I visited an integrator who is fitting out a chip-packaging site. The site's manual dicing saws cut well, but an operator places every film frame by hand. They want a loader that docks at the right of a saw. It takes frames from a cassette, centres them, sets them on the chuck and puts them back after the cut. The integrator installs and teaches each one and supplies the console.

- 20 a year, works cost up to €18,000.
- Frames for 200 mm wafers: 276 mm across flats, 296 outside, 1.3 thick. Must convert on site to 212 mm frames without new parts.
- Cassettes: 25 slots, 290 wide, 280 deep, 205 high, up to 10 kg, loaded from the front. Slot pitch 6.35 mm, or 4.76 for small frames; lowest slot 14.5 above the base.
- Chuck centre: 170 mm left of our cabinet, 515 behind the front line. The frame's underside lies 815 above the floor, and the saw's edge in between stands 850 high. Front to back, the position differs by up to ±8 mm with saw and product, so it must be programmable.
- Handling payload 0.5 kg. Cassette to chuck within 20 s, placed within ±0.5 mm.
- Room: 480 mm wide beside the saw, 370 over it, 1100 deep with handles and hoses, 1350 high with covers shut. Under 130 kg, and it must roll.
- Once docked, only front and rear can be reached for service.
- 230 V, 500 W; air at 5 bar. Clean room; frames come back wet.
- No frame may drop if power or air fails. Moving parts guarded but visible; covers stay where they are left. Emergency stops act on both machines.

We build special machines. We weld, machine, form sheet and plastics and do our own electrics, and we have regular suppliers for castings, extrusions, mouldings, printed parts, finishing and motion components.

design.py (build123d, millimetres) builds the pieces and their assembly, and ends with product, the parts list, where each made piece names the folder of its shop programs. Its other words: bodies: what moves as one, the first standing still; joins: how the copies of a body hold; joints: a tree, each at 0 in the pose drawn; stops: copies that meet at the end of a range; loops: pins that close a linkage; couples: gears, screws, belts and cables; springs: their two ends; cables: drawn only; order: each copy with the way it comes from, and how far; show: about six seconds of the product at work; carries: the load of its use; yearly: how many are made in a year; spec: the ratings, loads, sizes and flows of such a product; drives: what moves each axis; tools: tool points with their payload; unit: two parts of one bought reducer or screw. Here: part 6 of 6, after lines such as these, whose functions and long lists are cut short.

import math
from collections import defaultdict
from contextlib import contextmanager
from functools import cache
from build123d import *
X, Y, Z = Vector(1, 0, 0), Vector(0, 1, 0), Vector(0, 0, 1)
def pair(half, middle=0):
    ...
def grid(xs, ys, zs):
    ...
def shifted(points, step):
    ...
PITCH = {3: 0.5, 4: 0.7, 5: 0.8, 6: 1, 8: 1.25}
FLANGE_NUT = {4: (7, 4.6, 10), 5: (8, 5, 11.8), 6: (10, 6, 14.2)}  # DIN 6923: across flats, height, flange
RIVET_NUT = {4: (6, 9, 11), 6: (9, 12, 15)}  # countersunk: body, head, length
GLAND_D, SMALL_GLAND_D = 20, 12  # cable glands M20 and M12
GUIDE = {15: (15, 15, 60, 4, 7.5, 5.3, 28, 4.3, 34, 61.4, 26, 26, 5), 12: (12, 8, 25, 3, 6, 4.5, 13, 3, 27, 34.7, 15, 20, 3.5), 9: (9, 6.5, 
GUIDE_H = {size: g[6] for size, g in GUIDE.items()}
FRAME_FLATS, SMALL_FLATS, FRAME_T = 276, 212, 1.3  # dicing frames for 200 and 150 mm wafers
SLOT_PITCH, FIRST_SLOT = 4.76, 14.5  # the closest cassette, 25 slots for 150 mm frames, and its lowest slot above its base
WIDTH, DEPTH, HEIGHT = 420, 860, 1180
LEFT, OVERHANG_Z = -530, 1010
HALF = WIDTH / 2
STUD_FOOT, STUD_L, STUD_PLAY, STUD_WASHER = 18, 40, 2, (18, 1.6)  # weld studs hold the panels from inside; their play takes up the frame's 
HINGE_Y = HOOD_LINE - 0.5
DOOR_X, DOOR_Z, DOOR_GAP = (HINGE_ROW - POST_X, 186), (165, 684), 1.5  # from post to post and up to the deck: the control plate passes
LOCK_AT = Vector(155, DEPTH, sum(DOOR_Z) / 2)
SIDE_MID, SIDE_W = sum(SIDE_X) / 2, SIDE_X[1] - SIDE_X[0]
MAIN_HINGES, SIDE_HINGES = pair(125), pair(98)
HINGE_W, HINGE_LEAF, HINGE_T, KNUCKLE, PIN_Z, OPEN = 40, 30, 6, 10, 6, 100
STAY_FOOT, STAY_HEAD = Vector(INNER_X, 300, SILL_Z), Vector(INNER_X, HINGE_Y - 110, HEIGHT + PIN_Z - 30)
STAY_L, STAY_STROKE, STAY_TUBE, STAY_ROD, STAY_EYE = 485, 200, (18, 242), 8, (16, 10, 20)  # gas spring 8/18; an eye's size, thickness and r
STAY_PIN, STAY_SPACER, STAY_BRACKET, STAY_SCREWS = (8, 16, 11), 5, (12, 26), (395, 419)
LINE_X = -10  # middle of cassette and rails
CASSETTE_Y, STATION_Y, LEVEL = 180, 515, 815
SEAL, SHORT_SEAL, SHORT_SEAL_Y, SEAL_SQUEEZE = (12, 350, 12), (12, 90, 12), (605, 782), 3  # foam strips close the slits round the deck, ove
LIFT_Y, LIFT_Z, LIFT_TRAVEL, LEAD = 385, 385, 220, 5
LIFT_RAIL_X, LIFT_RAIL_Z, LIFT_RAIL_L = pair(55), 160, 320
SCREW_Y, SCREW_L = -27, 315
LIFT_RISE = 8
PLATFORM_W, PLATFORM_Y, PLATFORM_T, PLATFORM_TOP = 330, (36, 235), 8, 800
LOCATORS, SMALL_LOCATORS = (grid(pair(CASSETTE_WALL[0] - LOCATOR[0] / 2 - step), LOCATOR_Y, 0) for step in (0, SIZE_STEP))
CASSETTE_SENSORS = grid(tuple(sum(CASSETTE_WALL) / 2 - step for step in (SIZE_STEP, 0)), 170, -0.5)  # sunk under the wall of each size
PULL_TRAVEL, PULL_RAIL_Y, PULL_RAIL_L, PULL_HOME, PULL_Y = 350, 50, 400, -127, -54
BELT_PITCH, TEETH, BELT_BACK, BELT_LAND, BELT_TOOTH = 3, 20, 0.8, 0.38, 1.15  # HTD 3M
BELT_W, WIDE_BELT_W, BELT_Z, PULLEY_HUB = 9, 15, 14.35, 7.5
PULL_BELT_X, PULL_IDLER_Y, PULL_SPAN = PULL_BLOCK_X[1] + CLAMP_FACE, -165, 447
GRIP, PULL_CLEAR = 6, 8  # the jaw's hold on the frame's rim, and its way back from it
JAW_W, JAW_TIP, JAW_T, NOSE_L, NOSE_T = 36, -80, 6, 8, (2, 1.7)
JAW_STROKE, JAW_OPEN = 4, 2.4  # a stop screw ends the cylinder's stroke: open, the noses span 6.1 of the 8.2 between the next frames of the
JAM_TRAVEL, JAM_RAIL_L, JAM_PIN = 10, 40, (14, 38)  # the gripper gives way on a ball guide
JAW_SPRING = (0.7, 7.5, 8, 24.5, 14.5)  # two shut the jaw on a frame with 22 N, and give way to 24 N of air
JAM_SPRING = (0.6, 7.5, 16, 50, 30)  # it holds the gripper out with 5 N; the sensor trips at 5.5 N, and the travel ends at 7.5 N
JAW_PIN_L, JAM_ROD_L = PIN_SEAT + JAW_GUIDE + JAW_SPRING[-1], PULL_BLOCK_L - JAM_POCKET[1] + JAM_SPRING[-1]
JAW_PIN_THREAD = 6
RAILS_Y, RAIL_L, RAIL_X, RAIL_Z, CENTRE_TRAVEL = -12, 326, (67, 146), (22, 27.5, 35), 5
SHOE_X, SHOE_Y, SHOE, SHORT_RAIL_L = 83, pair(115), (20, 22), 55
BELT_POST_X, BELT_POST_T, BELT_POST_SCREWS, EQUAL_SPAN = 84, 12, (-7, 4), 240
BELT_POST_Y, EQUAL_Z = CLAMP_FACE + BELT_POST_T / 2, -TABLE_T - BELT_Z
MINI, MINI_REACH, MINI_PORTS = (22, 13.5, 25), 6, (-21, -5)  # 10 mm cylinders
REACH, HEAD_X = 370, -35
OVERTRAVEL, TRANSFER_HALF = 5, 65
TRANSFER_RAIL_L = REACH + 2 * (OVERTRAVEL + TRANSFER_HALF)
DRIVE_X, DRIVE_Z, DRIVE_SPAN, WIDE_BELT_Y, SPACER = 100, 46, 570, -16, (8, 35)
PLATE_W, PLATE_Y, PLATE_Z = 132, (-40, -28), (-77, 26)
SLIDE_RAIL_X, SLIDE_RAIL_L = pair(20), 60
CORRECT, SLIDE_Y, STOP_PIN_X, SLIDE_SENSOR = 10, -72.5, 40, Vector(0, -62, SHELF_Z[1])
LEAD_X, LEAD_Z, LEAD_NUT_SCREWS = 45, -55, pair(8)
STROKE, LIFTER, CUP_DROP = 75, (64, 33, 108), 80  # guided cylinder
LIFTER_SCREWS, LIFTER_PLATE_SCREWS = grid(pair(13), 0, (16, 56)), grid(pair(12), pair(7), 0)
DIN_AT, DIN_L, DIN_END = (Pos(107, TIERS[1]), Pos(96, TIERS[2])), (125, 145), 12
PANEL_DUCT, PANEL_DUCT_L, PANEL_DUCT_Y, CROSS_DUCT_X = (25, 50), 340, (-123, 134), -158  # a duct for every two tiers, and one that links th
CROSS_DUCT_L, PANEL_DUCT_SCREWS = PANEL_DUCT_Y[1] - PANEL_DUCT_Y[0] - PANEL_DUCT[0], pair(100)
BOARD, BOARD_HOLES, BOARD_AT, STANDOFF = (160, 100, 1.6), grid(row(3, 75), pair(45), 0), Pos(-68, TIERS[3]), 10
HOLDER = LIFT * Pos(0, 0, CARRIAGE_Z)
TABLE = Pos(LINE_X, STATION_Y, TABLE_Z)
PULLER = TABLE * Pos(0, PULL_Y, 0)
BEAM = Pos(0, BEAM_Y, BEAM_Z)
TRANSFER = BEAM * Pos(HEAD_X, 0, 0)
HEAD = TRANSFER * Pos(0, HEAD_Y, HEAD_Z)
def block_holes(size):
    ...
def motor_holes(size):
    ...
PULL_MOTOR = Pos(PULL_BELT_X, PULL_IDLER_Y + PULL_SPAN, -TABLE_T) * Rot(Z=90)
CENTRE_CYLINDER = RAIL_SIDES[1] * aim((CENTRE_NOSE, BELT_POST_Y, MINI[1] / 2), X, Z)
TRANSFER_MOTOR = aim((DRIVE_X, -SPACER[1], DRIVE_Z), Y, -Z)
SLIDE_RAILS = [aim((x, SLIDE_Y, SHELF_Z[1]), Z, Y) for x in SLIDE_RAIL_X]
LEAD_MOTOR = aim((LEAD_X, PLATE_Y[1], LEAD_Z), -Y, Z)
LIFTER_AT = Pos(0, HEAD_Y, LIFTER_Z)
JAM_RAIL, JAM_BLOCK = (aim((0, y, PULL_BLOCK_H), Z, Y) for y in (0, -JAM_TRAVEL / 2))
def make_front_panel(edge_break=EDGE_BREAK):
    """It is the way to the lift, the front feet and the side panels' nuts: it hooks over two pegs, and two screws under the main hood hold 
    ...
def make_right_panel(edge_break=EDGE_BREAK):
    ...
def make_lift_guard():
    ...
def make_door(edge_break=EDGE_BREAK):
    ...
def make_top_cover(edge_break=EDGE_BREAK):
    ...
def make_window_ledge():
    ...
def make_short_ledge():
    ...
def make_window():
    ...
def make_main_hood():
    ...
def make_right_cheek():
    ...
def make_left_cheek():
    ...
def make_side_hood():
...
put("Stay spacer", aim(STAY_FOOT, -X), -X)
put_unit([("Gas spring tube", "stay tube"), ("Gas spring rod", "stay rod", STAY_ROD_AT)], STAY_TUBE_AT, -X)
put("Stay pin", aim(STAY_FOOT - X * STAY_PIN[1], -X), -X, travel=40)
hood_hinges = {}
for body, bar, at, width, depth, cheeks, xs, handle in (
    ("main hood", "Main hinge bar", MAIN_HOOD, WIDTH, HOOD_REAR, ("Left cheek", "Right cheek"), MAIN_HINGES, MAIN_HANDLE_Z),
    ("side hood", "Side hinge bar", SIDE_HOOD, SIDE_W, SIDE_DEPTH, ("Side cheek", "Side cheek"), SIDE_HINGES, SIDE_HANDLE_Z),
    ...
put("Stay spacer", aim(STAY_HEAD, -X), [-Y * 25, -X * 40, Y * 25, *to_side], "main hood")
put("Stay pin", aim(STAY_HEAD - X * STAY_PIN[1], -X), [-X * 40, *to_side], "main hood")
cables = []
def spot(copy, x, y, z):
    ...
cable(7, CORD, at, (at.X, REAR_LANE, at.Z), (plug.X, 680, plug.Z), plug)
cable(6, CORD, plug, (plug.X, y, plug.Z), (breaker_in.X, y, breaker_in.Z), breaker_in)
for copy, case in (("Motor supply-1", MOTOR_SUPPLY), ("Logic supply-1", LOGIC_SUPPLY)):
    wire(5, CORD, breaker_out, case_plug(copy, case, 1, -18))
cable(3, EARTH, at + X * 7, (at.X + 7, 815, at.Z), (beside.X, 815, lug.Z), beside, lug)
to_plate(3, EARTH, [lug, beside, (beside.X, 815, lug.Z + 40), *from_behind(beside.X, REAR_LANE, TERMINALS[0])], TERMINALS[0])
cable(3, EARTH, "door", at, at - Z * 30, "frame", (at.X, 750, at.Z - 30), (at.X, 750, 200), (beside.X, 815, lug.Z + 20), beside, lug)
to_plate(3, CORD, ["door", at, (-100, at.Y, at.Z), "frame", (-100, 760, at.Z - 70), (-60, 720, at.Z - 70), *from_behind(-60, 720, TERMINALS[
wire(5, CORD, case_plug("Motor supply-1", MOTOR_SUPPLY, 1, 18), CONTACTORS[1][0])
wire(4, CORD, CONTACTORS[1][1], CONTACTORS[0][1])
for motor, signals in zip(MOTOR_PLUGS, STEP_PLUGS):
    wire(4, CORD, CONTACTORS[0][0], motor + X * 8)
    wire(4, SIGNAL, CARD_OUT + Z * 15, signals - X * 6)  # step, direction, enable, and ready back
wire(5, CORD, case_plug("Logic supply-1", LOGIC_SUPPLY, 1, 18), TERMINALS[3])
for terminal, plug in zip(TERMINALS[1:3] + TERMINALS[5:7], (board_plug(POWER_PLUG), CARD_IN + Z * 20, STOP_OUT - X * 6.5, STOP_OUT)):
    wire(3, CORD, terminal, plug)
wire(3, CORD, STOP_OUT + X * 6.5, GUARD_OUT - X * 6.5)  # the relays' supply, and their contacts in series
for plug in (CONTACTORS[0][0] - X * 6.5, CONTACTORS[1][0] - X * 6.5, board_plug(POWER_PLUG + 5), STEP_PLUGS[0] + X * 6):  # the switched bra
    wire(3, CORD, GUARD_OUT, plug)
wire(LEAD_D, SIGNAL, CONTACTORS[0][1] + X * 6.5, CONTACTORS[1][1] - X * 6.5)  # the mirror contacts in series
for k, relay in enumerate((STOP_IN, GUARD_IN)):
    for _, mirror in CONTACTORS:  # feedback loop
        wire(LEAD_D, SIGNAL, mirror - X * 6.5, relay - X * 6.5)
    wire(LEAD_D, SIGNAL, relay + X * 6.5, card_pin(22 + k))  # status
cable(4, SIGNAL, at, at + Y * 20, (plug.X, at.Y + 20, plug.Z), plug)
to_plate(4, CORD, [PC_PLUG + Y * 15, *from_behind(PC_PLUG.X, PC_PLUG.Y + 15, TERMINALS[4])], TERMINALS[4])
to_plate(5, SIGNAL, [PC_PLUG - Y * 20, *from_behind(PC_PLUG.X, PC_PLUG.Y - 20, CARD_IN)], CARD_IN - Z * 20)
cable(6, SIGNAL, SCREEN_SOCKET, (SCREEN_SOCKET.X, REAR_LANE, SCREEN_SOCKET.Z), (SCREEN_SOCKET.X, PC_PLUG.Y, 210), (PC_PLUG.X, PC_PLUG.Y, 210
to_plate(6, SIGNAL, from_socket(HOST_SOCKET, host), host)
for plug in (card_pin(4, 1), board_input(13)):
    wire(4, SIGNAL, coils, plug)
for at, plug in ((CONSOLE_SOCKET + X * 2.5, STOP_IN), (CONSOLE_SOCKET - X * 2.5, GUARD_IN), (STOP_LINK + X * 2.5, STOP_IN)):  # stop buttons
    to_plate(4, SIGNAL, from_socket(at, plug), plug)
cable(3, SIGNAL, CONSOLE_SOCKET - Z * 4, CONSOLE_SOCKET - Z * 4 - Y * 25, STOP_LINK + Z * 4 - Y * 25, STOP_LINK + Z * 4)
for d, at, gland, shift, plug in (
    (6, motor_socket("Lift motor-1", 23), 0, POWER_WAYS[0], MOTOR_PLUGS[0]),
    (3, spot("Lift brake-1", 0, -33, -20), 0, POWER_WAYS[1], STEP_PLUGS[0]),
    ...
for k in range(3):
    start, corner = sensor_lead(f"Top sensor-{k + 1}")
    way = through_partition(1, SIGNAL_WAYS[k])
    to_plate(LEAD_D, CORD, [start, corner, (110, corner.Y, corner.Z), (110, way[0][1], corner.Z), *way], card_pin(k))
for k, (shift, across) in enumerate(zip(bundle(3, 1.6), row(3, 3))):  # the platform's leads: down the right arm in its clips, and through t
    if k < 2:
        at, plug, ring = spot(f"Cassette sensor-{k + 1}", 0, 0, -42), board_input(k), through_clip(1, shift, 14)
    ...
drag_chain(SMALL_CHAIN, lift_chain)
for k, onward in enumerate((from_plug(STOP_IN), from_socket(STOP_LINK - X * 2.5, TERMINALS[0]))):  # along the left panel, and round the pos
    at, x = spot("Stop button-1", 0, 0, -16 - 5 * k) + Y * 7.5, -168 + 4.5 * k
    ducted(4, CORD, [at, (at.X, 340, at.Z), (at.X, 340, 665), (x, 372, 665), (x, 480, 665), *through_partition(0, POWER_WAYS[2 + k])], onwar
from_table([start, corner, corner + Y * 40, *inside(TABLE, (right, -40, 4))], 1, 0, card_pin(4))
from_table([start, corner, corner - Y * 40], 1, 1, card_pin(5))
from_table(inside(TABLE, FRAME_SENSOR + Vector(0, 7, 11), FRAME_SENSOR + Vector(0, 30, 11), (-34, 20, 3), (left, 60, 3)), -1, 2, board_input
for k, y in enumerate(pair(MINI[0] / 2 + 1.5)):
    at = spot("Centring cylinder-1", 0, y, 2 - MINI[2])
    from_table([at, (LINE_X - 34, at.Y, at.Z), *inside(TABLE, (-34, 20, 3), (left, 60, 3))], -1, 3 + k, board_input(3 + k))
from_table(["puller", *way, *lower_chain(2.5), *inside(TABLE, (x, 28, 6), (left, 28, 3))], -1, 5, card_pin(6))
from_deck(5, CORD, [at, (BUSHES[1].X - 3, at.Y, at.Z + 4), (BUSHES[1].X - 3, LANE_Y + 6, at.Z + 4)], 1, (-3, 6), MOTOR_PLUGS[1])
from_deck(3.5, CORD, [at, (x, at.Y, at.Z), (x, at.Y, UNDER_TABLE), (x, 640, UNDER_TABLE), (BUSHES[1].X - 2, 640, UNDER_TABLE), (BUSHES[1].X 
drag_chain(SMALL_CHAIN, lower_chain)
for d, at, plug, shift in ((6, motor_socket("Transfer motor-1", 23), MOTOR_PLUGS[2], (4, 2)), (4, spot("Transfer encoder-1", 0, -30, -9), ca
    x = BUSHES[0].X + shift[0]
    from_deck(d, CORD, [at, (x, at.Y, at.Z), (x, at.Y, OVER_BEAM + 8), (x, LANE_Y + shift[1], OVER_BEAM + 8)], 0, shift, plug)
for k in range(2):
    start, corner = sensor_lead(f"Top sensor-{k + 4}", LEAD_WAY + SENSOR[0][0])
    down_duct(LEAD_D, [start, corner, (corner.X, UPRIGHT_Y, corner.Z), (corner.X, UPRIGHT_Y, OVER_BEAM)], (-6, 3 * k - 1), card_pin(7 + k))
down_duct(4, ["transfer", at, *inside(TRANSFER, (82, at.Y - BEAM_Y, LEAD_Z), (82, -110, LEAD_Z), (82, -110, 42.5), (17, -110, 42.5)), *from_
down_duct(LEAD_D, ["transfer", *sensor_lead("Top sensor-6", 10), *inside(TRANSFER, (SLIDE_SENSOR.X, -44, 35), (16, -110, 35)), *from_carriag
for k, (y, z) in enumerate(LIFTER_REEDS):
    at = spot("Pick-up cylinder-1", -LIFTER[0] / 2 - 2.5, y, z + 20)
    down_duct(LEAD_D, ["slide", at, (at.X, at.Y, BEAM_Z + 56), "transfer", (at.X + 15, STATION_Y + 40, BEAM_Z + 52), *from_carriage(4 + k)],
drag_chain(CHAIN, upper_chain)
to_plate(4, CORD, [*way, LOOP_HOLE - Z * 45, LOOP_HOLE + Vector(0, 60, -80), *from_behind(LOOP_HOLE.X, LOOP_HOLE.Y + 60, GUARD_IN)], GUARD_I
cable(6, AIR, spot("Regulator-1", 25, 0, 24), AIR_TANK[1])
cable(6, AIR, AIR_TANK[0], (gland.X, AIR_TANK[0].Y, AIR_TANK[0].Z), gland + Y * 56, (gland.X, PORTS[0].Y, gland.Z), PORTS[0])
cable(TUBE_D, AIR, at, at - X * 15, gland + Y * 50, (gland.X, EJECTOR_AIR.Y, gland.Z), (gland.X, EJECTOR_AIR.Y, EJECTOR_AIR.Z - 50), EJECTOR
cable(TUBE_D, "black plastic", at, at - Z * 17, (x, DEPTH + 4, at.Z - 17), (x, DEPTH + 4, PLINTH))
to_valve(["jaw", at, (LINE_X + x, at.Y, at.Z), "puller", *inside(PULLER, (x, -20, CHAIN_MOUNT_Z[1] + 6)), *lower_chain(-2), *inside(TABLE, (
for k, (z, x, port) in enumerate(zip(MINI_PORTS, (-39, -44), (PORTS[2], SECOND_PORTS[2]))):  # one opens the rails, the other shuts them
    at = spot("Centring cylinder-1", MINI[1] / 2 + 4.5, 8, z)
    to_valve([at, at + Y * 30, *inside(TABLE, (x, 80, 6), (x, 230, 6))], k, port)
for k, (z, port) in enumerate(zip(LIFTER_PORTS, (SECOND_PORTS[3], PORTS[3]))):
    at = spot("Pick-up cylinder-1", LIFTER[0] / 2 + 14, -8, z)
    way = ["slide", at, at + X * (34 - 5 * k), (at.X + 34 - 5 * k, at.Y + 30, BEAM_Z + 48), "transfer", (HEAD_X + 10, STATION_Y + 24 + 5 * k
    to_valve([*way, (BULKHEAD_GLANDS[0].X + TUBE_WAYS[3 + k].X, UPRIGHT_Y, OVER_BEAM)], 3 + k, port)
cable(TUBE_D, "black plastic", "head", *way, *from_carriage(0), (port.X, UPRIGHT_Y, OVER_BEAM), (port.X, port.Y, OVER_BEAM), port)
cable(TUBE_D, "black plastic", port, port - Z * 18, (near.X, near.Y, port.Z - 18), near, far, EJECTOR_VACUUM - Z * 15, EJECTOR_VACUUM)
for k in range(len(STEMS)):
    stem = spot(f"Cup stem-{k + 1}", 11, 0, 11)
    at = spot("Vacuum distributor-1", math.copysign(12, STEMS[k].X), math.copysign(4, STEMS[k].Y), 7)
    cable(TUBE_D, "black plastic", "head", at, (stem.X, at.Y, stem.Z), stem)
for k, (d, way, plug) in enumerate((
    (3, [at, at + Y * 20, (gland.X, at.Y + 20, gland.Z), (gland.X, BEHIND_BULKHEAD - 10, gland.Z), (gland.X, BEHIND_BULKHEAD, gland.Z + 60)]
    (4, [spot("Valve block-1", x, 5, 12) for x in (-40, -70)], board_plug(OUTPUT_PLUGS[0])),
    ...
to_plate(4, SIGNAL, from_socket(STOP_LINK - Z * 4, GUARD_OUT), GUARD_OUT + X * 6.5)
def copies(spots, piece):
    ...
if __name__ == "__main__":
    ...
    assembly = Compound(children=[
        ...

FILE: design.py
        *copies(places["Flange nut M4"], make_flange_nut(4)),  # Flange nut M4
        places["Mains inlet"][0] * make_inlet(),  # Mains inlet-1
        *copies(places["Flat screw M3x10"], make_flat_screw(3, 10)),  # Flat screw M3x10
        *copies(places["Lock nut M3"], make_nut(3, 5.5, 4)),  # Lock nut M3
        *copies(places["Panel socket"], make_panel_socket()),  # Panel socket
        *copies(places["Panel nut"], make_nut(16, 19, 2.5)),  # Panel nut
        places["Door"][0] * make_door(),  # Door-1
        *copies(places["Hinge fixed leaf"], make_fixed_leaf()),  # Hinge fixed leaf
        *copies(places["Hinge moving leaf"], make_moving_leaf()),  # Hinge moving leaf
        *copies(places["Door hinge fixed leaf"], make_fixed_leaf()),  # Door hinge fixed leaf
        *copies(places["Door hinge moving leaf"], make_moving_leaf()),  # Door hinge moving leaf
        places["Lock barrel"][0] * make_lock_barrel(),  # Lock barrel-1
        places["Lock plug"][0] * make_lock_plug(),  # Lock plug-1
        places["Lock nut"][0] * make_nut(19, 22, 3),  # Lock nut-1
        places["Lock cam"][0] * make_lock_cam(),  # Lock cam-1
        places["Lock screw M4x8"][0] * make_cam_screw(),  # Lock screw M4x8-1
        places["Right panel"][0] * make_right_panel(),  # Right panel-1
        places["Front panel"][0] * make_front_panel(),  # Front panel-1
        places["Lift guard"][0] * make_lift_guard(),  # Lift guard-1
        *copies(places["Button screw M4x10"], make_button_screw(4, 10)),  # Button screw M4x10
        *copies(places["Button screw M4x16"], make_button_screw(4, 16)),  # Button screw M4x16
        *copies(places["Hood rest"], make_rest()),  # Hood rest
        places["Main hood switch"][0] * make_hood_switch(),  # Main hood switch-1
        places["Top cover"][0] * make_top_cover(),  # Top cover-1
        *copies(places["Window ledge"], make_window_ledge()),  # Window ledge
        *copies(places["Short ledge"], make_short_ledge()),  # Short ledge
        places["Stop button"][0] * make_stop_button(),  # Stop button-1
        places["Window"][0] * make_window(),  # Window-1
        places["Main hood"][0] * make_main_hood(),  # Main hood-1
        places["Left cheek"][0] * make_left_cheek(),  # Left cheek-1
        places["Right cheek"][0] * make_right_cheek(),  # Right cheek-1
        places["Main hood actuator"][0] * make_actuator(),  # Main hood actuator-1
        places["Side hood actuator"][0] * make_flat_actuator(),  # Side hood actuator-1
        *copies(places["Button screw M3x30"], make_button_screw(3, 30)),  # Button screw M3x30
        places["Stay bracket"][0] * make_stay_bracket(),  # Stay bracket-1
        *copies(places["Stay spacer"], make_washer(14, STAY_PIN[0] + 0.2, STAY_SPACER)),  # Stay spacer
        *copies(places["Stay pin"], make_shoulder_screw(*STAY_PIN)),  # Stay pin
        places["Gas spring tube"][0] * make_stay_tube(),  # Gas spring tube-1
        places["Gas spring rod"][0] * make_stay_rod(),  # Gas spring rod-1
        *copies(places["Handle"], make_handle()),  # Handle
        *copies(places["Handle ferrule"], make_handle_ferrule()),  # Handle ferrule
        *copies(places["Handle strip"], make_handle_strip()),  # Handle strip
        places["Main hinge bar"][0] * make_main_hinge_bar(),  # Main hinge bar-1
        places["Side hinge bar"][0] * make_side_hinge_bar(),  # Side hinge bar-1
        *copies(places["Flat screw M4x20"], make_flat_screw(4, 20)),  # Flat screw M4x20
        places["Side hood"][0] * make_side_hood(),  # Side hood-1
        *copies(places["Side cheek"], make_side_cheek()),  # Side cheek
    ])


# ================================================================ product
def made(names, material, finish):
    return {name: {"folder": name.lower().replace(" ", "_").replace("-", "_"), "material": material, "finish": finish} for name in names.split(", ")}


def bought(what, material, finish, grams, *threads):
    return {"bought": what, "material": material, "finish": finish, "grams": grams, **({"threads": [t for some in threads for t in some]} if threads else {})}


def thread(d, points, way, length, male=False, pitch=None):
    return [{"male": male, "d": d, "pitch": pitch or PITCH[d], "from": list(p), "to": list(p + way * length)} for p in points]


def guide_pieces(name, size, length, rail_grams, block_grams):
    what, (m, deep) = f"profile rail and carriage {'' if size == 15 else 'miniature '}{size}, standard, {length} long", (GUIDE[size][3], GUIDE[size][12])
    return {name: bought(what, "bearing steel", "ground steel", rail_grams), name + " block": bought(what, "bearing steel", "ground steel", block_grams, thread(m, block_holes(size), -Z, deep))}


def along_z(z):
    return grid(0, 0, z)


WHITE, BLACK, SMOKED, ALUMINIUM = "#e6e8de paint", "#1e2022 anodised aluminium", "#22250f clear", "aluminium 6061-T6"
LIFT_DRIVE = "stepper motor NEMA 23, 1.2 N m, 2.8 A, with 24 V power-off brake 1 N m and 1000-line encoder"
TRANSFER_DRIVE = "stepper motor NEMA 23, 1.2 N m, 2.8 A, with 1000-line encoder"
PULLER_DRIVE = "stepper motor NEMA 17, 0.42 N m, 1.5 A"
LEAD_DRIVE = "lead screw stepper motor NEMA 14, 0.12 N m, 1 A, Tr6 x 1, with anti-backlash nut"
BALL_SCREW = "ball screw and nut 12 x 5, thread 315 long"
JAW_AIR, CENTRE_AIR = "free-mount air cylinder 10 x 4, 39 N at 5 bar", "free-mount air cylinder 10 x 6, double-acting, with flow controls and two reed switches, 39 N at 5 bar"
LIFTER_AIR = "guided air cylinder 16 x 75 with flow controls, pilot check valve and two reed switches, 100 N at 5 bar"
HINGES = {
    "Hinge": "torque hinge 40 x 60, stainless, 2.5 N m, with stop at 100 degrees",  # two hold the side hood's 3.2 N m, or what the gas spring leaves of the main hood's 12.6
    "Door hinge": "free-swinging butt hinge 40 x 60, stainless, with stop at 100 degrees",
}
GAS_SPRING = "gas spring with eyes 8/18, stroke 200, length 485, 80 N"
FILTER_UNIT = "fan filter for a 120 fan, with finger guard, snap-on grille and G4 mat"
LOCK_UNIT, CASTOR = "cam lock 19 x 30, cam 35", "apparatus castor, swivelling, nylon wheel 50, plate 60 x 60, for 50 kg"
IDLER, WIDE_IDLER = (f"toothed idler pulley HTD 3M, 20 teeth, {w} mm belt, on two shielded ball bearings and a sleeve" for w in (BELT_W, WIDE_BELT_W))
THRUST, FLOATING = "angular contact ball bearing 7000, 10 x 26 x 8", "shielded deep-groove ball bearing 608-2Z, 8 x 22 x 7"

pieces = {
    **made("Long rail, Deck rail, Docking rail, Docking sleeve, Cross rail, Front post, Rear post, Lower post, Upper post, Right sill, Left sill, Roof beam, Roof tie, Floor plate, Thread pad, Hanger", "mild steel S235", WHITE),
    **made("Front panel, Right panel, Left panel, Rear panel, Door, Partition, Top cover, Window ledge, Short ledge", "steel DC01", WHITE),
    **made("Plinth end, Plinth side", "steel DC01", "#c4c4b8 paint"),
    **made("Docking bracket", "mild steel S235", "zinc steel"),
    **made("Main hood, Right cheek, Left cheek, Side hood, Side cheek, Guard front, Guard floor, Guard gusset, Guard bracket, Window", "acrylic", SMOKED),
    **made("Lift guard, Air hatch", "acrylic", "clear"),
    **made("Handle, Handle strip", "stainless steel 304", "polished stainless steel"),
    **made("Handle ferrule", "stainless steel 303", "polished stainless steel"),
    **made("Stop stud, Lower jaw, Upper jaw", "stainless steel 303", "stainless steel"),
    **made("Deck, Upright, Switch arm, Chain tray, Guard arm, Backplate, Lift rib, Fixed bearing block, Bearing retainer, Floating bearing block, Lift motor plate, Lift carriage, Holder arm, Platform", ALUMINIUM, BLACK),
    **made("Rail plate, Pillar, Guide rail, Rail shoe, Belt post, Belt clamp, Wide belt clamp, Puller carriage, Chain mount, Jam plate, Stay bracket", ALUMINIUM, BLACK),
    **made("Beam, Transfer carriage, Belt bridge, Shelf, Slide table, Slide web, Pick-up plate", ALUMINIUM, BLACK),
    **made("Guard foot, Chain guide, Cassette key, End stop, Cup bar, Tie rod, Main hinge bar, Side hinge bar", ALUMINIUM, "anodised aluminium"),
    **made("Bulkhead", "aluminium 5052-H32", BLACK),
    **made("Control plate, Chain arm, Chain bracket", "aluminium 5052-H32", "aluminium"),
    **made("Bearing spacer", "free-cutting steel 11SMnPb30", "blackened steel"),
    **made("Locator", "acetal (POM)", "black plastic"),
    **made("Spring, Jam spring", "spring steel", "steel"),
    **made("Jaw pad", "rubber NBR", "black rubber"),
    **made("IO board", "FR4", "green"),
    **{name: {"bought": f"{standard} {name.split()[-1]}"} for head, standard in (("Cap", "ISO4762"), ("Flat", "ISO10642"), ("Button", "ISO7380")) for name in places if name.startswith(head + " screw")},
    **{name: {"bought": "ISO2338 " + name.split()[-1]} for name in places if name.startswith("Dowel")},
    **{f"Flange nut M{m}": bought(f"serrated flange nut M{m}, class 8, zinc plated, DIN 6923", "steel", "zinc steel", round(m**3 / 60, 1), thread(m, along_z(0), Z, FLANGE_NUT[m][1])) for m in FLANGE_NUT},
    **{f"Rivet nut M{m}": bought(f"blind rivet nut M{m}, countersunk head, sheet 1.5-3.5, steel", "steel", "zinc steel", m**3 / 50, thread(m, along_z(-size[2]), Z, m + 1)) for m, size in RIVET_NUT.items()},
    "Stop pin": bought("hardened dowel pin 5 m6 x 30, steel, ISO 8734", "hardened steel, 60 HRC", "ground steel", 4.6),
    "Lock nut M3": {"bought": "ISO10511 M3"},
    "Set screw": {"bought": "ISO4026 M3x4"},
    "Nut M4": {"bought": "ISO4032 M4"},
    "Nut M6": {"bought": "ISO4032 M6"},
    "Earth lug": bought("earth ring terminal M6 for 2.5 mm2", "copper", "tin", 2),
    "Nut M8": {"bought": "ISO4032 M8"},
    "Thin nut M8": {"bought": "ISO4035 M8x1"},
    "Thin nut M12": bought("hex lock nut M12x1, 17 across flats, 4 high", "brass", "nickel", 4, thread(12, along_z(0), Z, 4, pitch=1)),
    "Washer nut M6": bought("hex nut M6 with captive toothed washer 18, class 8, zinc plated", "steel", "zinc steel", 5, thread(6, along_z(0), Z, WASHER_NUT_H)),
    "Motor spacer": bought("hexagon spacer M5 x 35 with stud, 8 across flats", "steel", "zinc steel", 15, thread(5, along_z(0), Z, 10), thread(5, along_z(SPACER[1]), Z, 10, True)),
    "Screw lock nut": bought("bearing lock nut M10x1 with locking set screw, 16 across flats, 8 high", "steel", "blackened steel", 9, thread(10, along_z(0), Z, 8, pitch=1)),
    "Clinch nut": {"bought": "CLINCH M4"},
    "Hood rest": {"bought": "FOOT 8x2"},
    "Deck shim": bought("laminated shim washer 9 x 28 x 2, layers of 0.05", "stainless steel 304", "stainless steel", 8.7),
    "Deck washer": bought("large washer 9 x 28 x 3, DIN 440", "steel", "zinc steel", 13),
    "Deck seal": bought(f"self-adhesive closed-cell foam strip 12 x 12, {SEAL[1]} long", "foam", "black rubber", 7),
    "Short deck seal": bought(f"self-adhesive closed-cell foam strip 12 x 12, {SHORT_SEAL[1]} long", "foam", "black rubber", 2),
    "Gas spring tube": bought(GAS_SPRING, "mild steel S235", "black paint", 158),
    "Gas spring rod": bought(GAS_SPRING, "steel C35", "chrome", 115),
    "Stay pin": bought("shoulder screw 8 x 16, M6, 12.9, ISO 7379", "alloy steel", "ground steel", 13, thread(6, along_z(-STAY_PIN[1]), -Z, STAY_PIN[2], True)),
    "Stay spacer": bought("spacer 8.2 x 14 x 5", "PA6", "black plastic", 0.6),
    "Weld stud": bought("weld stud M6 x 40 on a round foot 18, steel 4.8", "mild steel", "zinc steel", 9, thread(6, along_z(2), Z, STUD_L - 2, True)),
    "Jaw pin": bought("shoulder screw 5 x 30, M4 x 6, 12.9", "alloy steel", "ground steel", 7, thread(4, along_z(-JAW_PIN_L), -Z, JAW_PIN_THREAD, True)),
    "Jam rod": bought("shoulder screw 5 x 50, M4, 12.9", "alloy steel", "ground steel", 10, thread(4, along_z(-JAM_ROD_L), -Z, 8, True)),
    "Standoff": bought("brass board pillar M3 x 10 with stud", "brass", "brass", 2, thread(3, along_z(0), -Z, 6, True), thread(3, along_z(STANDOFF), -Z, 7)),
    "Circlip": {**bought("shaft circlip DIN 471 8 x 0.8, groove 7.6 x 0.9", "spring steel", "blackened steel", 0.2), "flexible": True},
    "Panel nut": bought("hex lock nut M16x1, 19 across flats, 2.5 high", "brass", "nickel", 2.5, thread(16, along_z(0), Z, 2.5, pitch=1)),
    "Switch nut": bought("hex lock nut M18x1, 24 across flats, 4 high", "brass", "black plastic", 8, thread(18, along_z(0), Z, 4, pitch=1)),
    "Small buffer": bought("rubber buffer 10 x 10, M4 stud", "rubber", "black rubber", 3, thread(4, along_z(0), -Z, 10, True)),
    "Large buffer": bought("rubber buffer 15 x 15, M4 stud", "rubber", "black rubber", 6, thread(4, along_z(0), -Z, 10, True)),
    **{f"{name} {leaf} leaf": bought(what, "stainless steel 304", "polished stainless steel", grams) for name, what in HINGES.items() for leaf, grams in (("fixed", 58), ("moving", 54))},
    "Lock barrel": bought(LOCK_UNIT, "zinc", "chrome", 40, thread(19, along_z(0), -Z, LOCK_L, True, 1)),
    "Lock plug": bought(LOCK_UNIT, "zinc", "chrome", 20, thread(4, along_z(CAM_SEAT - 2), Z, 9)),
    "Lock cam": bought(LOCK_UNIT, "steel", "zinc steel", 9),
    "Lock nut": bought("hex lock nut M19x1, 22 across flats, 3 high", "brass", "nickel", 3, thread(19, along_z(0), Z, 3, pitch=1)),
    "Lock screw M4x8": bought("cam screw M4 x 8 with captive washer", "steel", "zinc steel", 2, thread(4, along_z(0), -Z, 8, True)),
    "Levelling foot": bought("machine foot with fixed M8 stud 80 long, hexagon socket in its top, dish 50, for 200 kg", "steel", "black plastic", 55, thread(8, along_z(22), Z, 80, True)),
    "Castor fork": bought(CASTOR, "steel", "zinc steel", 130),
    "Castor wheel": bought(CASTOR, "PA6", "white plastic", 35),
    "Cable bush": bought("ribbed push-in cable bush 24 x 21", "PA6", "black plastic", 2),
    "Wiring duct": bought("slotted wiring duct 30 x 30", "PVC", "black plastic", 50),
    "Panel duct": bought(f"slotted wiring duct 25 x 50, {PANEL_DUCT_L} long", "PVC", "grey plastic", 70),
    "Cross duct": bought(f"slotted wiring duct 25 x 50, {CROSS_DUCT_L} long", "PVC", "grey plastic", 50),
    "Cable gland": bought("cable gland M20x1.5 with multi-hole insert", "PA6", "black plastic", 10, thread(GLAND_D, along_z(0), -Z, 10, True, 1.5)),
    "Gland nut": bought("hex lock nut M20x1.5, 24 across flats, 4 high", "PA6", "black plastic", 1.5, thread(GLAND_D, along_z(0), Z, 4, pitch=1.5)),
    "Deck gland": bought("cable gland M12x1.5 with O-ring, IP68, for cables of 3 to 5", "PA6", "black plastic", 4, thread(SMALL_GLAND_D, along_z(0), -Z, 10, True, 1.5)),
    "Cable clip": bought("P-clip 6.5, for an M3 screw", "PA6", "black plastic", 0.4),
    "Lead clip": bought("P-clip 4, for an M3 screw", "PA6", "black plastic", 0.3),
    "Lift chain end": bought("end bracket of a drag chain 7 x 10 inside, R28, 265 long, which comes with its pair of brackets", "PA6", "black plastic", 3),
    "Small chain end": bought("end bracket of a drag chain 7 x 10 inside, R28, 275 long, which comes with its pair of brackets", "PA6", "black plastic", 3),
    "Chain end": bought("end bracket of a drag chain 15 x 20 inside, R28, 355 long, which comes with its pair of brackets", "PA6", "black plastic", 6),
    **guide_pieces("Lift guide", 15, LIFT_RAIL_L, 465, 180),
    **guide_pieces("Transfer guide", 15, TRANSFER_RAIL_L, 725, 180),
    **guide_pieces("Puller guide", 12, PULL_RAIL_L, 260, 34),
    **guide_pieces("Short guide", 9, SHORT_RAIL_L, 21, 16),
    **guide_pieces("Jam guide", 9, JAM_RAIL_L, 15, 16),
    **guide_pieces("Slide guide", 12, SLIDE_RAIL_L, 39, 34),
    "Lift motor": bought(LIFT_DRIVE, "laminated steel", "black paint", 520),
    "Lift rotor": bought(LIFT_DRIVE, "steel", "ground steel", 200),
    "Lift brake": bought(LIFT_DRIVE, "steel", "zinc steel", 350),
    "Lift encoder": bought(LIFT_DRIVE, "PC", "black plastic", 40),
    "Transfer motor": bought(TRANSFER_DRIVE, "laminated steel", "black paint", 520),
    "Transfer rotor": bought(TRANSFER_DRIVE, "steel", "ground steel", 190),
    "Transfer encoder": bought(TRANSFER_DRIVE, "PC", "black plastic", 40),
    "Puller motor": bought(PULLER_DRIVE, "laminated steel", "black paint", 210, thread(3, motor_holes(17), -Z, 4.5)),
    "Puller rotor": bought(PULLER_DRIVE, "steel", "ground steel", 70),
    "Correction motor": bought(LEAD_DRIVE, "laminated steel", "black paint", 105, thread(3, motor_holes(14), -Z, 4.5)),
    "Lead screw": bought(LEAD_DRIVE, "stainless steel 304", "rolled steel", 45, thread(6, along_z(3), Z, 97, True, 1)),
    "Lead nut": bought(LEAD_DRIVE, "acetal (POM)", "black plastic", 6, thread(6, along_z(0), -Z, 22, pitch=1), thread(3, grid(0, LEAD_NUT_SCREWS, 0), -Z, 5)),
    "Ball screw": bought(BALL_SCREW, "bearing steel", "bright steel", 290, thread(12, along_z(0), Z, SCREW_L, True, LEAD), thread(10, along_z(-36), Z, 16, True, 1)),
    "Ball nut": bought(BALL_SCREW, "bearing steel", "grey steel", 137, thread(12, along_z(-10), Z, 40, pitch=LEAD)),
    "Thrust bearing outer": bought(THRUST, "bearing steel", "ground steel", 14),
    "Thrust bearing inner": bought(THRUST, "bearing steel", "ground steel", 5),
    "Top bearing outer": bought(FLOATING, "bearing steel", "ground steel", 8),
    "Top bearing inner": bought(FLOATING, "bearing steel", "ground steel", 4),
    "Coupling": bought("disc coupling 25 x 30 with clamp hubs, bores 8, 2 N m", "aluminium", "aluminium", 30),
    "Puller pulley": bought("timing pulley HTD 3M, 20 teeth, 9 mm belt, bore 5", "aluminium", "aluminium", 11, thread(3, grid(2.5, 0, -BELT_W / 2 - 1.85 - PULLEY_HUB / 2), X, 4.5)),
    "Transfer pulley": bought("timing pulley HTD 3M, 20 teeth, 15 mm belt, bore 8", "aluminium", "aluminium", 13, thread(3, grid(4, 0, -WIDE_BELT_W / 2 - 1.85 - PULLEY_HUB / 2), X, 3.5)),
    "Idler": bought(IDLER, "aluminium", "aluminium", 9),
    "Idler sleeve": bought(IDLER, "steel", "steel", 8),
    "Wide idler": bought(WIDE_IDLER, "aluminium", "aluminium", 12),
    "Wide idler sleeve": bought(WIDE_IDLER, "steel", "steel", 9),
    **{
        name: {**bought(f"timing belt round-tooth 3 mm, {width} wide, {2 * span + TEETH * BELT_PITCH} long", "rubber", "black rubber", round(span * width / 210)), "flexible": True}
        for name, span, width in (("Puller belt", PULL_SPAN, BELT_W), ("Centring belt", EQUAL_SPAN, BELT_W), ("Transfer belt", DRIVE_SPAN, WIDE_BELT_W))
    },
    "Jaw cylinder": bought(JAW_AIR, "aluminium", "aluminium", 17),
    "Jaw piston": bought(JAW_AIR, "stainless steel 304", "ground steel", 5, thread(3, along_z(MINI_REACH), -Z, 8)),
    "Centring cylinder": bought(CENTRE_AIR, "aluminium", "aluminium", 20),
    "Centring piston": bought(CENTRE_AIR, "stainless steel 304", "ground steel", 5, thread(3, along_z(MINI_REACH), -Z, 8)),
    "Pick-up cylinder": bought(LIFTER_AIR, "aluminium", "dark grey paint", 480),
    "Pick-up piston": bought(LIFTER_AIR, "steel", "ground steel", 260, thread(4, shifted(LIFTER_PLATE_SCREWS, -Z * 10), Z, 8)),
    "Cup stem": bought("sprung suction cup holder M8x1, stroke 10, with elbow for 4 mm tube", "brass", "blackened steel", 24, thread(8, along_z(0), -Z, 34, True, 1), thread(5, along_z(-STEM_L), Z, 5.5)),
    "Suction cup": bought("vacuum suction cup 10 mm, flat, nitrile, M5 male, 2.6 N", "rubber NBR", "black rubber", 2, thread(5, along_z(0), Z, 4.5, True)),
    "Vacuum distributor": bought("push-in distributor for 4 mm tubes, M5 stud", "brass", "nickel", 14, thread(5, along_z(0), -Z, 5, True)),
    "Regulator": bought("air filter regulator with automatic drain, second outlet and pressure switch, push-in inlet for 6 mm tube, 5 bar", "aluminium", "grey paint", 230),
    "Air reservoir": bought("air reservoir 0.1 l, 10 bar, with a non-return valve in its inlet", "aluminium", "aluminium", 140),
    "Vacuum reservoir": bought("vacuum reservoir 0.1 l", "aluminium", "dark grey paint", 130),
    "Valve block": bought("manifold with soft-start dump valve, pressure switch behind it and three solenoid valves 5/2, 24 V 1 W each", "aluminium", "dark grey paint", 310),
    "Ejector": bought("vacuum ejector with self-holding (latching) 24 V supply valve, release valve, vacuum check valve and vacuum switch, -60 kPa", "PBT-GF30", "dark grey plastic", 90),
    "Panel socket": bought("circular connector M16, 12 pins, panel, 60 V, 3 A", "brass", "nickel", 22, thread(16, along_z(0), -Z, 14, True, 1)),
    "Top sensor": bought("flat inductive proximity sensor 8 x 26, top sensing, 24 V PNP, range 2.5 mm", "PBT-GF30", "dark grey plastic", 4),
    "End sensor": bought("flat inductive proximity sensor 8 x 26, front sensing, 24 V PNP, range 2.5 mm", "PBT-GF30", "dark grey plastic", 4),
    "Cassette sensor": bought("inductive proximity sensor M8x1 x 42, flush, 24 V PNP, range 2 mm on all metals", "stainless steel 304", "stainless steel", 12, thread(8, along_z(0), -Z, 36, True, 1)),
    "Photo sensor": bought("photoelectric sensor with background suppression, 24 V", "PBT-GF30", "black plastic", 8),
    "Mouth sensor": bought("photoelectric laser sensor M12x1 x 48 with background suppression, 24 V PNP, range 10 to 220 mm", "brass", "nickel", 20, thread(12, along_z(0), -Z, 40, True, 1)),
    "Side hood switch": bought("coded magnetic safety switch M18, two channels, on at 6 mm, only with its own actuator", "PBT-GF30", "black plastic", 35, thread(18, along_z(0), -Z, 52, True, 1)),
    "Side hood actuator": bought("coded actuator 36 x 14 x 7 of the M18 safety switch, for two screws", "PBT-GF30", "black plastic", 9),
    "Main hood switch": bought("coded magnetic safety switch 36 x 13, two channels, on at 6 mm, only with its own actuator", "PBT-GF30", "black plastic", 12),
    "Main hood actuator": bought("coded actuator 36 x 18 x 13 of the 36 x 13 safety switch, for two screws", "PBT-GF30", "black plastic", 16),
    "Stop button": bought("mushroom emergency stop switch M16, latching, 4 NC, 24 V 3 A", "PA6", "red plastic", 20, thread(16, along_z(0), -Z, 12, True, 1)),
    "Mains inlet": bought("power entry module IEC C14 with two-pole switch and fuse, 250 V 10 A", "PA6", "black plastic", 30),
    "Fan": bought("axial fan 120 x 120 x 25, 24 V 4 W, 135 m3/h", "PBT-GF30", "black plastic", 150),
    "Filter case": bought(FILTER_UNIT, "ABS V0", "light grey plastic", 55),
    "Filter mat": bought(FILTER_UNIT, "felt", "white felt", 3),
    "Computer": bought("fanless box computer, 24 V 40 W, with digital I/O port", "aluminium", "dark grey paint", 2000),
    "Motor supply": bought("switching power supply with mounting lugs, 100 to 240 V in, 48 V 7.3 A out, 350 W", "aluminium", "aluminium", 760),
    "Logic supply": bought("switching power supply with mounting lugs, 100 to 240 V in, 24 V 6.5 A out, 150 W", "aluminium", "aluminium", 480),
    "Mains filter": bought("mains filter 250 V 6 A", "steel", "zinc steel", 180),
    "Motion card": bought("four-axis motion controller, 24 V 5 W, step, direction, enable and ready for each axis, two encoder inputs, 24 isolated 24 V inputs for limits, homes and interlocks (1 ms), 8 isolated outputs, I2C port, watchdog", "aluminium", "blue paint", 220),
    "Stepper driver": bought("stepper driver 20 to 50 V, 4.2 A peak, with ready output and a 24 V 0.5 A brake output that releases only while the motor holds", "aluminium", "black paint", 230),
    "DIN rail": bought(f"top-hat rail 35 x 7.5, EN 60715, {DIN_L[1]} long", "steel", "zinc steel", 48),
    "Short DIN rail": bought(f"top-hat rail 35 x 7.5, EN 60715, {DIN_L[0]} long", "steel", "zinc steel", 42),
    "Breaker": bought("two-pole circuit breaker C6, 250 V, with rail clip", "PA6", "light grey plastic", 220),
    "Safety relay": bought("two-channel safety relay 24 V, three safety contacts, status contact, feedback loop and monitored manual reset, with rail clip", "PA6", "yellow plastic", 180),
    "Contactor": bought("contactor with 24 V coil, 60 V DC 12 A, two mirror contacts, with rail clip", "PA6", "grey plastic", 190),
    "Host relays": bought("six interface relays 6.2 wide, 24 V, with rail clip", "PA6", "green plastic", 190),
    "Terminal row": bought("terminal blocks 2.5 mm2, 16 poles with earth and six fuse terminals, with rail clip", "PA6", "grey plastic", 140),
}


def joint(name, kind, on, moves, at, axis, span=None, **more):
    return {"name": name, "type": kind, "on": on, "moves": moves, "at": list(at.position), "axis": list(axis), **({"range": list(span)} if span else {}), **more}


def spring(copy, size, first, second):
    return {"copy": copy, "from": [first, list(spot(copy, 0, 0, 0))], "to": [second, list(spot(copy, 0, 0, size[-1]))]}


def stop(name, value, *between):
    return {"joint": name, "at": value, "between": list(between)}


def drive(name, by, rated, peak, speed, **more):
    return {"joint": name, "by": list(by[:2]), "rated": rated, "peak": peak, "speed": speed, **more}


def move(seconds, **joints):
    return {"move": {name.replace("_", "-"): value for name, value in joints.items()}, "seconds": seconds}

LIFT_RANGE = (LIFT_RISE - LIFT_TRAVEL, LIFT_RISE)
PULL_RANGE = (PULL_HOME - PULL_Y, PULL_HOME + PULL_TRAVEL - PULL_Y)
# The open jaw runs on until the frame lies between its backstops and the cassette's back; the correction is a value taught for each host and product
AT_CASSETTE, AT_STATION = (y + FRAME_FLATS / 2 - GRIP - JAW_TIP - STATION_Y - PULL_Y for y in (CASSETTE_Y, STATION_Y))
OVER_CHUCK, OVER_RAILS = LINE_X - REACH - HEAD_X, LINE_X - HEAD_X
TRANSFER_RANGE = (OVER_CHUCK - OVERTRAVEL, OVER_RAILS + OVERTRAVEL)
BELT_RATIO = 360 / (TEETH * BELT_PITCH)
HOOD_AXIS = Pos(0, HINGE_Y, HEIGHT + PIN_Z)
STAY_SPARE = STAY_L - (STAY_HEAD - STAY_FOOT).length

product = {
    "name": "Film-frame loader for a dicing saw",
    "yearly": 20,
    "pieces": pieces,
    "bodies": dict(bodies),
    "joins": joins,
    "joints": [
        joint("lift", "slide", "frame", "lift", HOLDER * Pos(0, SCREW_Y, 0), Z, LIFT_RANGE),
        joint("lift screw", "hinge", "frame", "lift screw", SCREW_AT, Z),
        joint("puller", "slide", "frame", "puller", PULLER * Pos(0, 0, GUIDE_H[12]), Y, PULL_RANGE),
        joint("puller motor", "hinge", "frame", "puller motor", TABLE * PULL_MOTOR, Z),
        joint("puller idler", "hinge", "frame", "puller idler", TABLE * Pos(PULL_BELT_X, PULL_IDLER_Y, BELT_Z), Z),
        joint("jam", "slide", "puller", "gripper", PULLER * JAM_BLOCK, Y, (0, JAM_TRAVEL)),
        joint("jaw", "slide", "gripper", "jaw", JAW_CYLINDER, Z, (0, JAW_OPEN)),
        joint("centring", "slide", "frame", "left rail", TABLE * CENTRE_CYLINDER, -X, (0, CENTRE_TRAVEL)),
        joint("left idler", "hinge", "frame", "left idler", TABLE * Pos(-EQUAL_SPAN / 2, RAILS_Y, EQUAL_Z), Z),
        joint("right idler", "hinge", "frame", "right idler", TABLE * Pos(EQUAL_SPAN / 2, RAILS_Y, EQUAL_Z), Z),
        joint("right rail", "slide", "frame", "right rail", TABLE * Pos(SHOE_X, RAILS_Y, GUIDE_H[9]), X, (0, CENTRE_TRAVEL)),
        joint("transfer", "slide", "frame", "transfer", TRANSFER * Pos(0, PLATE_Y[1], 0), X, TRANSFER_RANGE),
        joint("transfer motor", "hinge", "frame", "transfer motor", BEAM * TRANSFER_MOTOR, Y),
        joint("transfer idler", "hinge", "frame", "transfer idler", BEAM * Pos(DRIVE_X - DRIVE_SPAN, WIDE_BELT_Y, DRIVE_Z), Y),
        joint("correction", "slide", "transfer", "slide", TRANSFER * SLIDE_RAILS[0], Y, pair(CORRECT)),
        joint("lead screw", "hinge", "transfer", "lead screw", TRANSFER * LEAD_MOTOR, -Y),
        joint("pick-up", "slide", "slide", "head", TRANSFER * LIFTER_AT, -Z, (0, STROKE)),
        joint("main hood", "hinge", "frame", "main hood", Pos(MAIN_HINGES[0], 0, 0) * HOOD_AXIS, -X, (0, OPEN), holds_by=hood_hinges["main hood"][0]),
        joint("stay", "hinge", "frame", "stay rod", STAY_ROD_AT, X),
        joint("stay slide", "slide", "stay rod", "stay tube", STAY_TUBE_AT, STAY_WAY, (STAY_SPARE - STAY_STROKE, STAY_SPARE)),
        joint("side hood", "hinge", "frame", "side hood", Pos(SIDE_MID, 0, 0) * HOOD_AXIS, -X, (0, OPEN), holds_by=hood_hinges["side hood"][0]),
        joint("door", "hinge", "frame", "door", Pos(DOOR_X[0], DEPTH + PIN_Z, LOCK_AT.Z), Z, (0, OPEN), after={"lock": -90}, holds_by="hand"),
        joint("lock", "hinge", "door", "lock", LOCK, Y, (-90, 0), holds_by=["Lock barrel-1", "Lock plug-1"]),
    ],
    "loops": [{"between": ["stay tube", "main hood"], "at": list(STAY_TUBE_AT.position), "axis": list(X)}],
    "stops": [
        stop("lift", LIFT_RANGE[0], *lift_carriage, low_buffers[0]),
        stop("lift", LIFT_RANGE[1], *lift_carriage, top_buffers[0]),
        *[stop("puller", end, *puller_carriage, buffer) for end, buffer in zip(PULL_RANGE, puller_buffers)],
        stop("transfer", TRANSFER_RANGE[0], "Transfer guide block-2", transfer_buffers[0]),
        stop("transfer", TRANSFER_RANGE[1], "Transfer guide block-1", transfer_buffers[1]),
        *[stop("correction", end, "Slide table-1", "Stop pin-1") for end in pair(CORRECT)],
        *[stop(hood, OPEN, *hood_hinges[hood][0]) for hood in hood_hinges],
        stop("jam", JAM_TRAVEL, "Lower jaw-1", "Dowel 4x10-1"),
        stop("jaw", JAW_OPEN, jaw_cylinder[0], *jaw_stop),
        stop("right rail", 0, belt_posts[0], *stop_screw),
    ],
    "couples": [
        {"follows": "lift screw", "drive": "lift", "ratio": -360 / LEAD, "between": [ball_screw, ball_nut], "unit": True},
        {"follows": "puller motor", "drive": "puller", "ratio": -BELT_RATIO, "between": [clamps[0], puller_pulley], "belt": "Puller belt-1"},
        {"follows": "puller idler", "drive": "puller motor", "ratio": 1, "between": [puller_idler, puller_pulley], "belt": "Puller belt-1"},
        {"follows": "left idler", "drive": "centring", "ratio": -BELT_RATIO, "between": [clamps[2], rail_idlers[0]], "belt": "Centring belt-1"},
        {"follows": "right idler", "drive": "left idler", "ratio": 1, "between": rail_idlers[::-1], "belt": "Centring belt-1"},
        {"follows": "right rail", "drive": "right idler", "ratio": -1 / BELT_RATIO, "between": [rail_idlers[1], clamps[1]], "belt": "Centring belt-1"},
        {"follows": "transfer motor", "drive": "transfer", "ratio": -BELT_RATIO, "between": [clamps[3], transfer_pulley], "belt": "Transfer belt-1"},
        {"follows": "transfer idler", "drive": "transfer motor", "ratio": 1, "between": [transfer_idler, transfer_pulley], "belt": "Transfer belt-1"},
        {"follows": "lead screw", "drive": "correction", "ratio": 360, "between": [lead_motor[1], *lead_nut], "unit": True},
    ],
    "springs": [*[spring(copy, JAM_SPRING, "gripper", "puller") for copy in jam_springs], *[spring(copy, JAW_SPRING, "jaw", "gripper") for copy in jaw_springs]],
    "drives": [
        drive("lift", lift_motor, 600, 1300, 50, brake=True),
        drive("puller", puller_motor, 15, 44, 200),
        drive("jaw", jaw_cylinder[::-1], 30, 39, 20),
        drive("centring", centre_cylinder, 10, 25, 30),
        drive("transfer", transfer_motor, 60, 125, 300),
        drive("correction", lead_motor, 100, 220, 10),
        drive("pick-up", lifter, 75, 100, 80),
    ],
    "tools": [
        {"on": "Pick-up plate-1", "at": list((HEAD * Pos(0, 0, -CUP_DROP)).position), "payload_kg": 0.5},
        {"on": "Platform-1", "at": [LINE_X, CASSETTE_Y, PLATFORM_TOP], "payload_kg": 10},
    ],
    "carries": [{"on": ["Platform-1"], "newtons": 100}],
    "cables": cables,
    "order": steps[0],
    "show": [
        move(0.9, lift=LEVEL - FIRST_SLOT - 24 * SLOT_PITCH - PLATFORM_TOP, jaw=JAW_OPEN, centring=CENTRE_TRAVEL, transfer=OVER_RAILS),
        move(0.5, puller=AT_CASSETTE),
        move(0.2, jaw=0),
        move(1.7, puller=AT_STATION),
        move(0.2, jaw=JAW_OPEN),
        move(0.3, puller=AT_STATION + PULL_CLEAR, centring=0),
        move(0.5, pick_up=STROKE),
        move(0.5, pick_up=0),
        move(1.3, transfer=OVER_CHUCK, correction=8),
        move(0.5, pick_up=STROKE),
        move(0.5, pick_up=0),
        move(1.2, transfer=0, correction=0, puller=0, jaw=0, lift=0),
    ],
    "spec": {
        "size": [HALF - LEFT, None, HEIGHT],
        "grams": 105000,
        "volts": 230,
        "watts": 500,
        "flows": [{"of": "air", "bar": 0.6, "in": list(spot("Suction cup-1", 0, 0, -7)), "out": list(spot("Cup stem-1", 9, 0, 11)), "bore": 1.5}],  # the vacuum, through a cup and its stem
    },
}
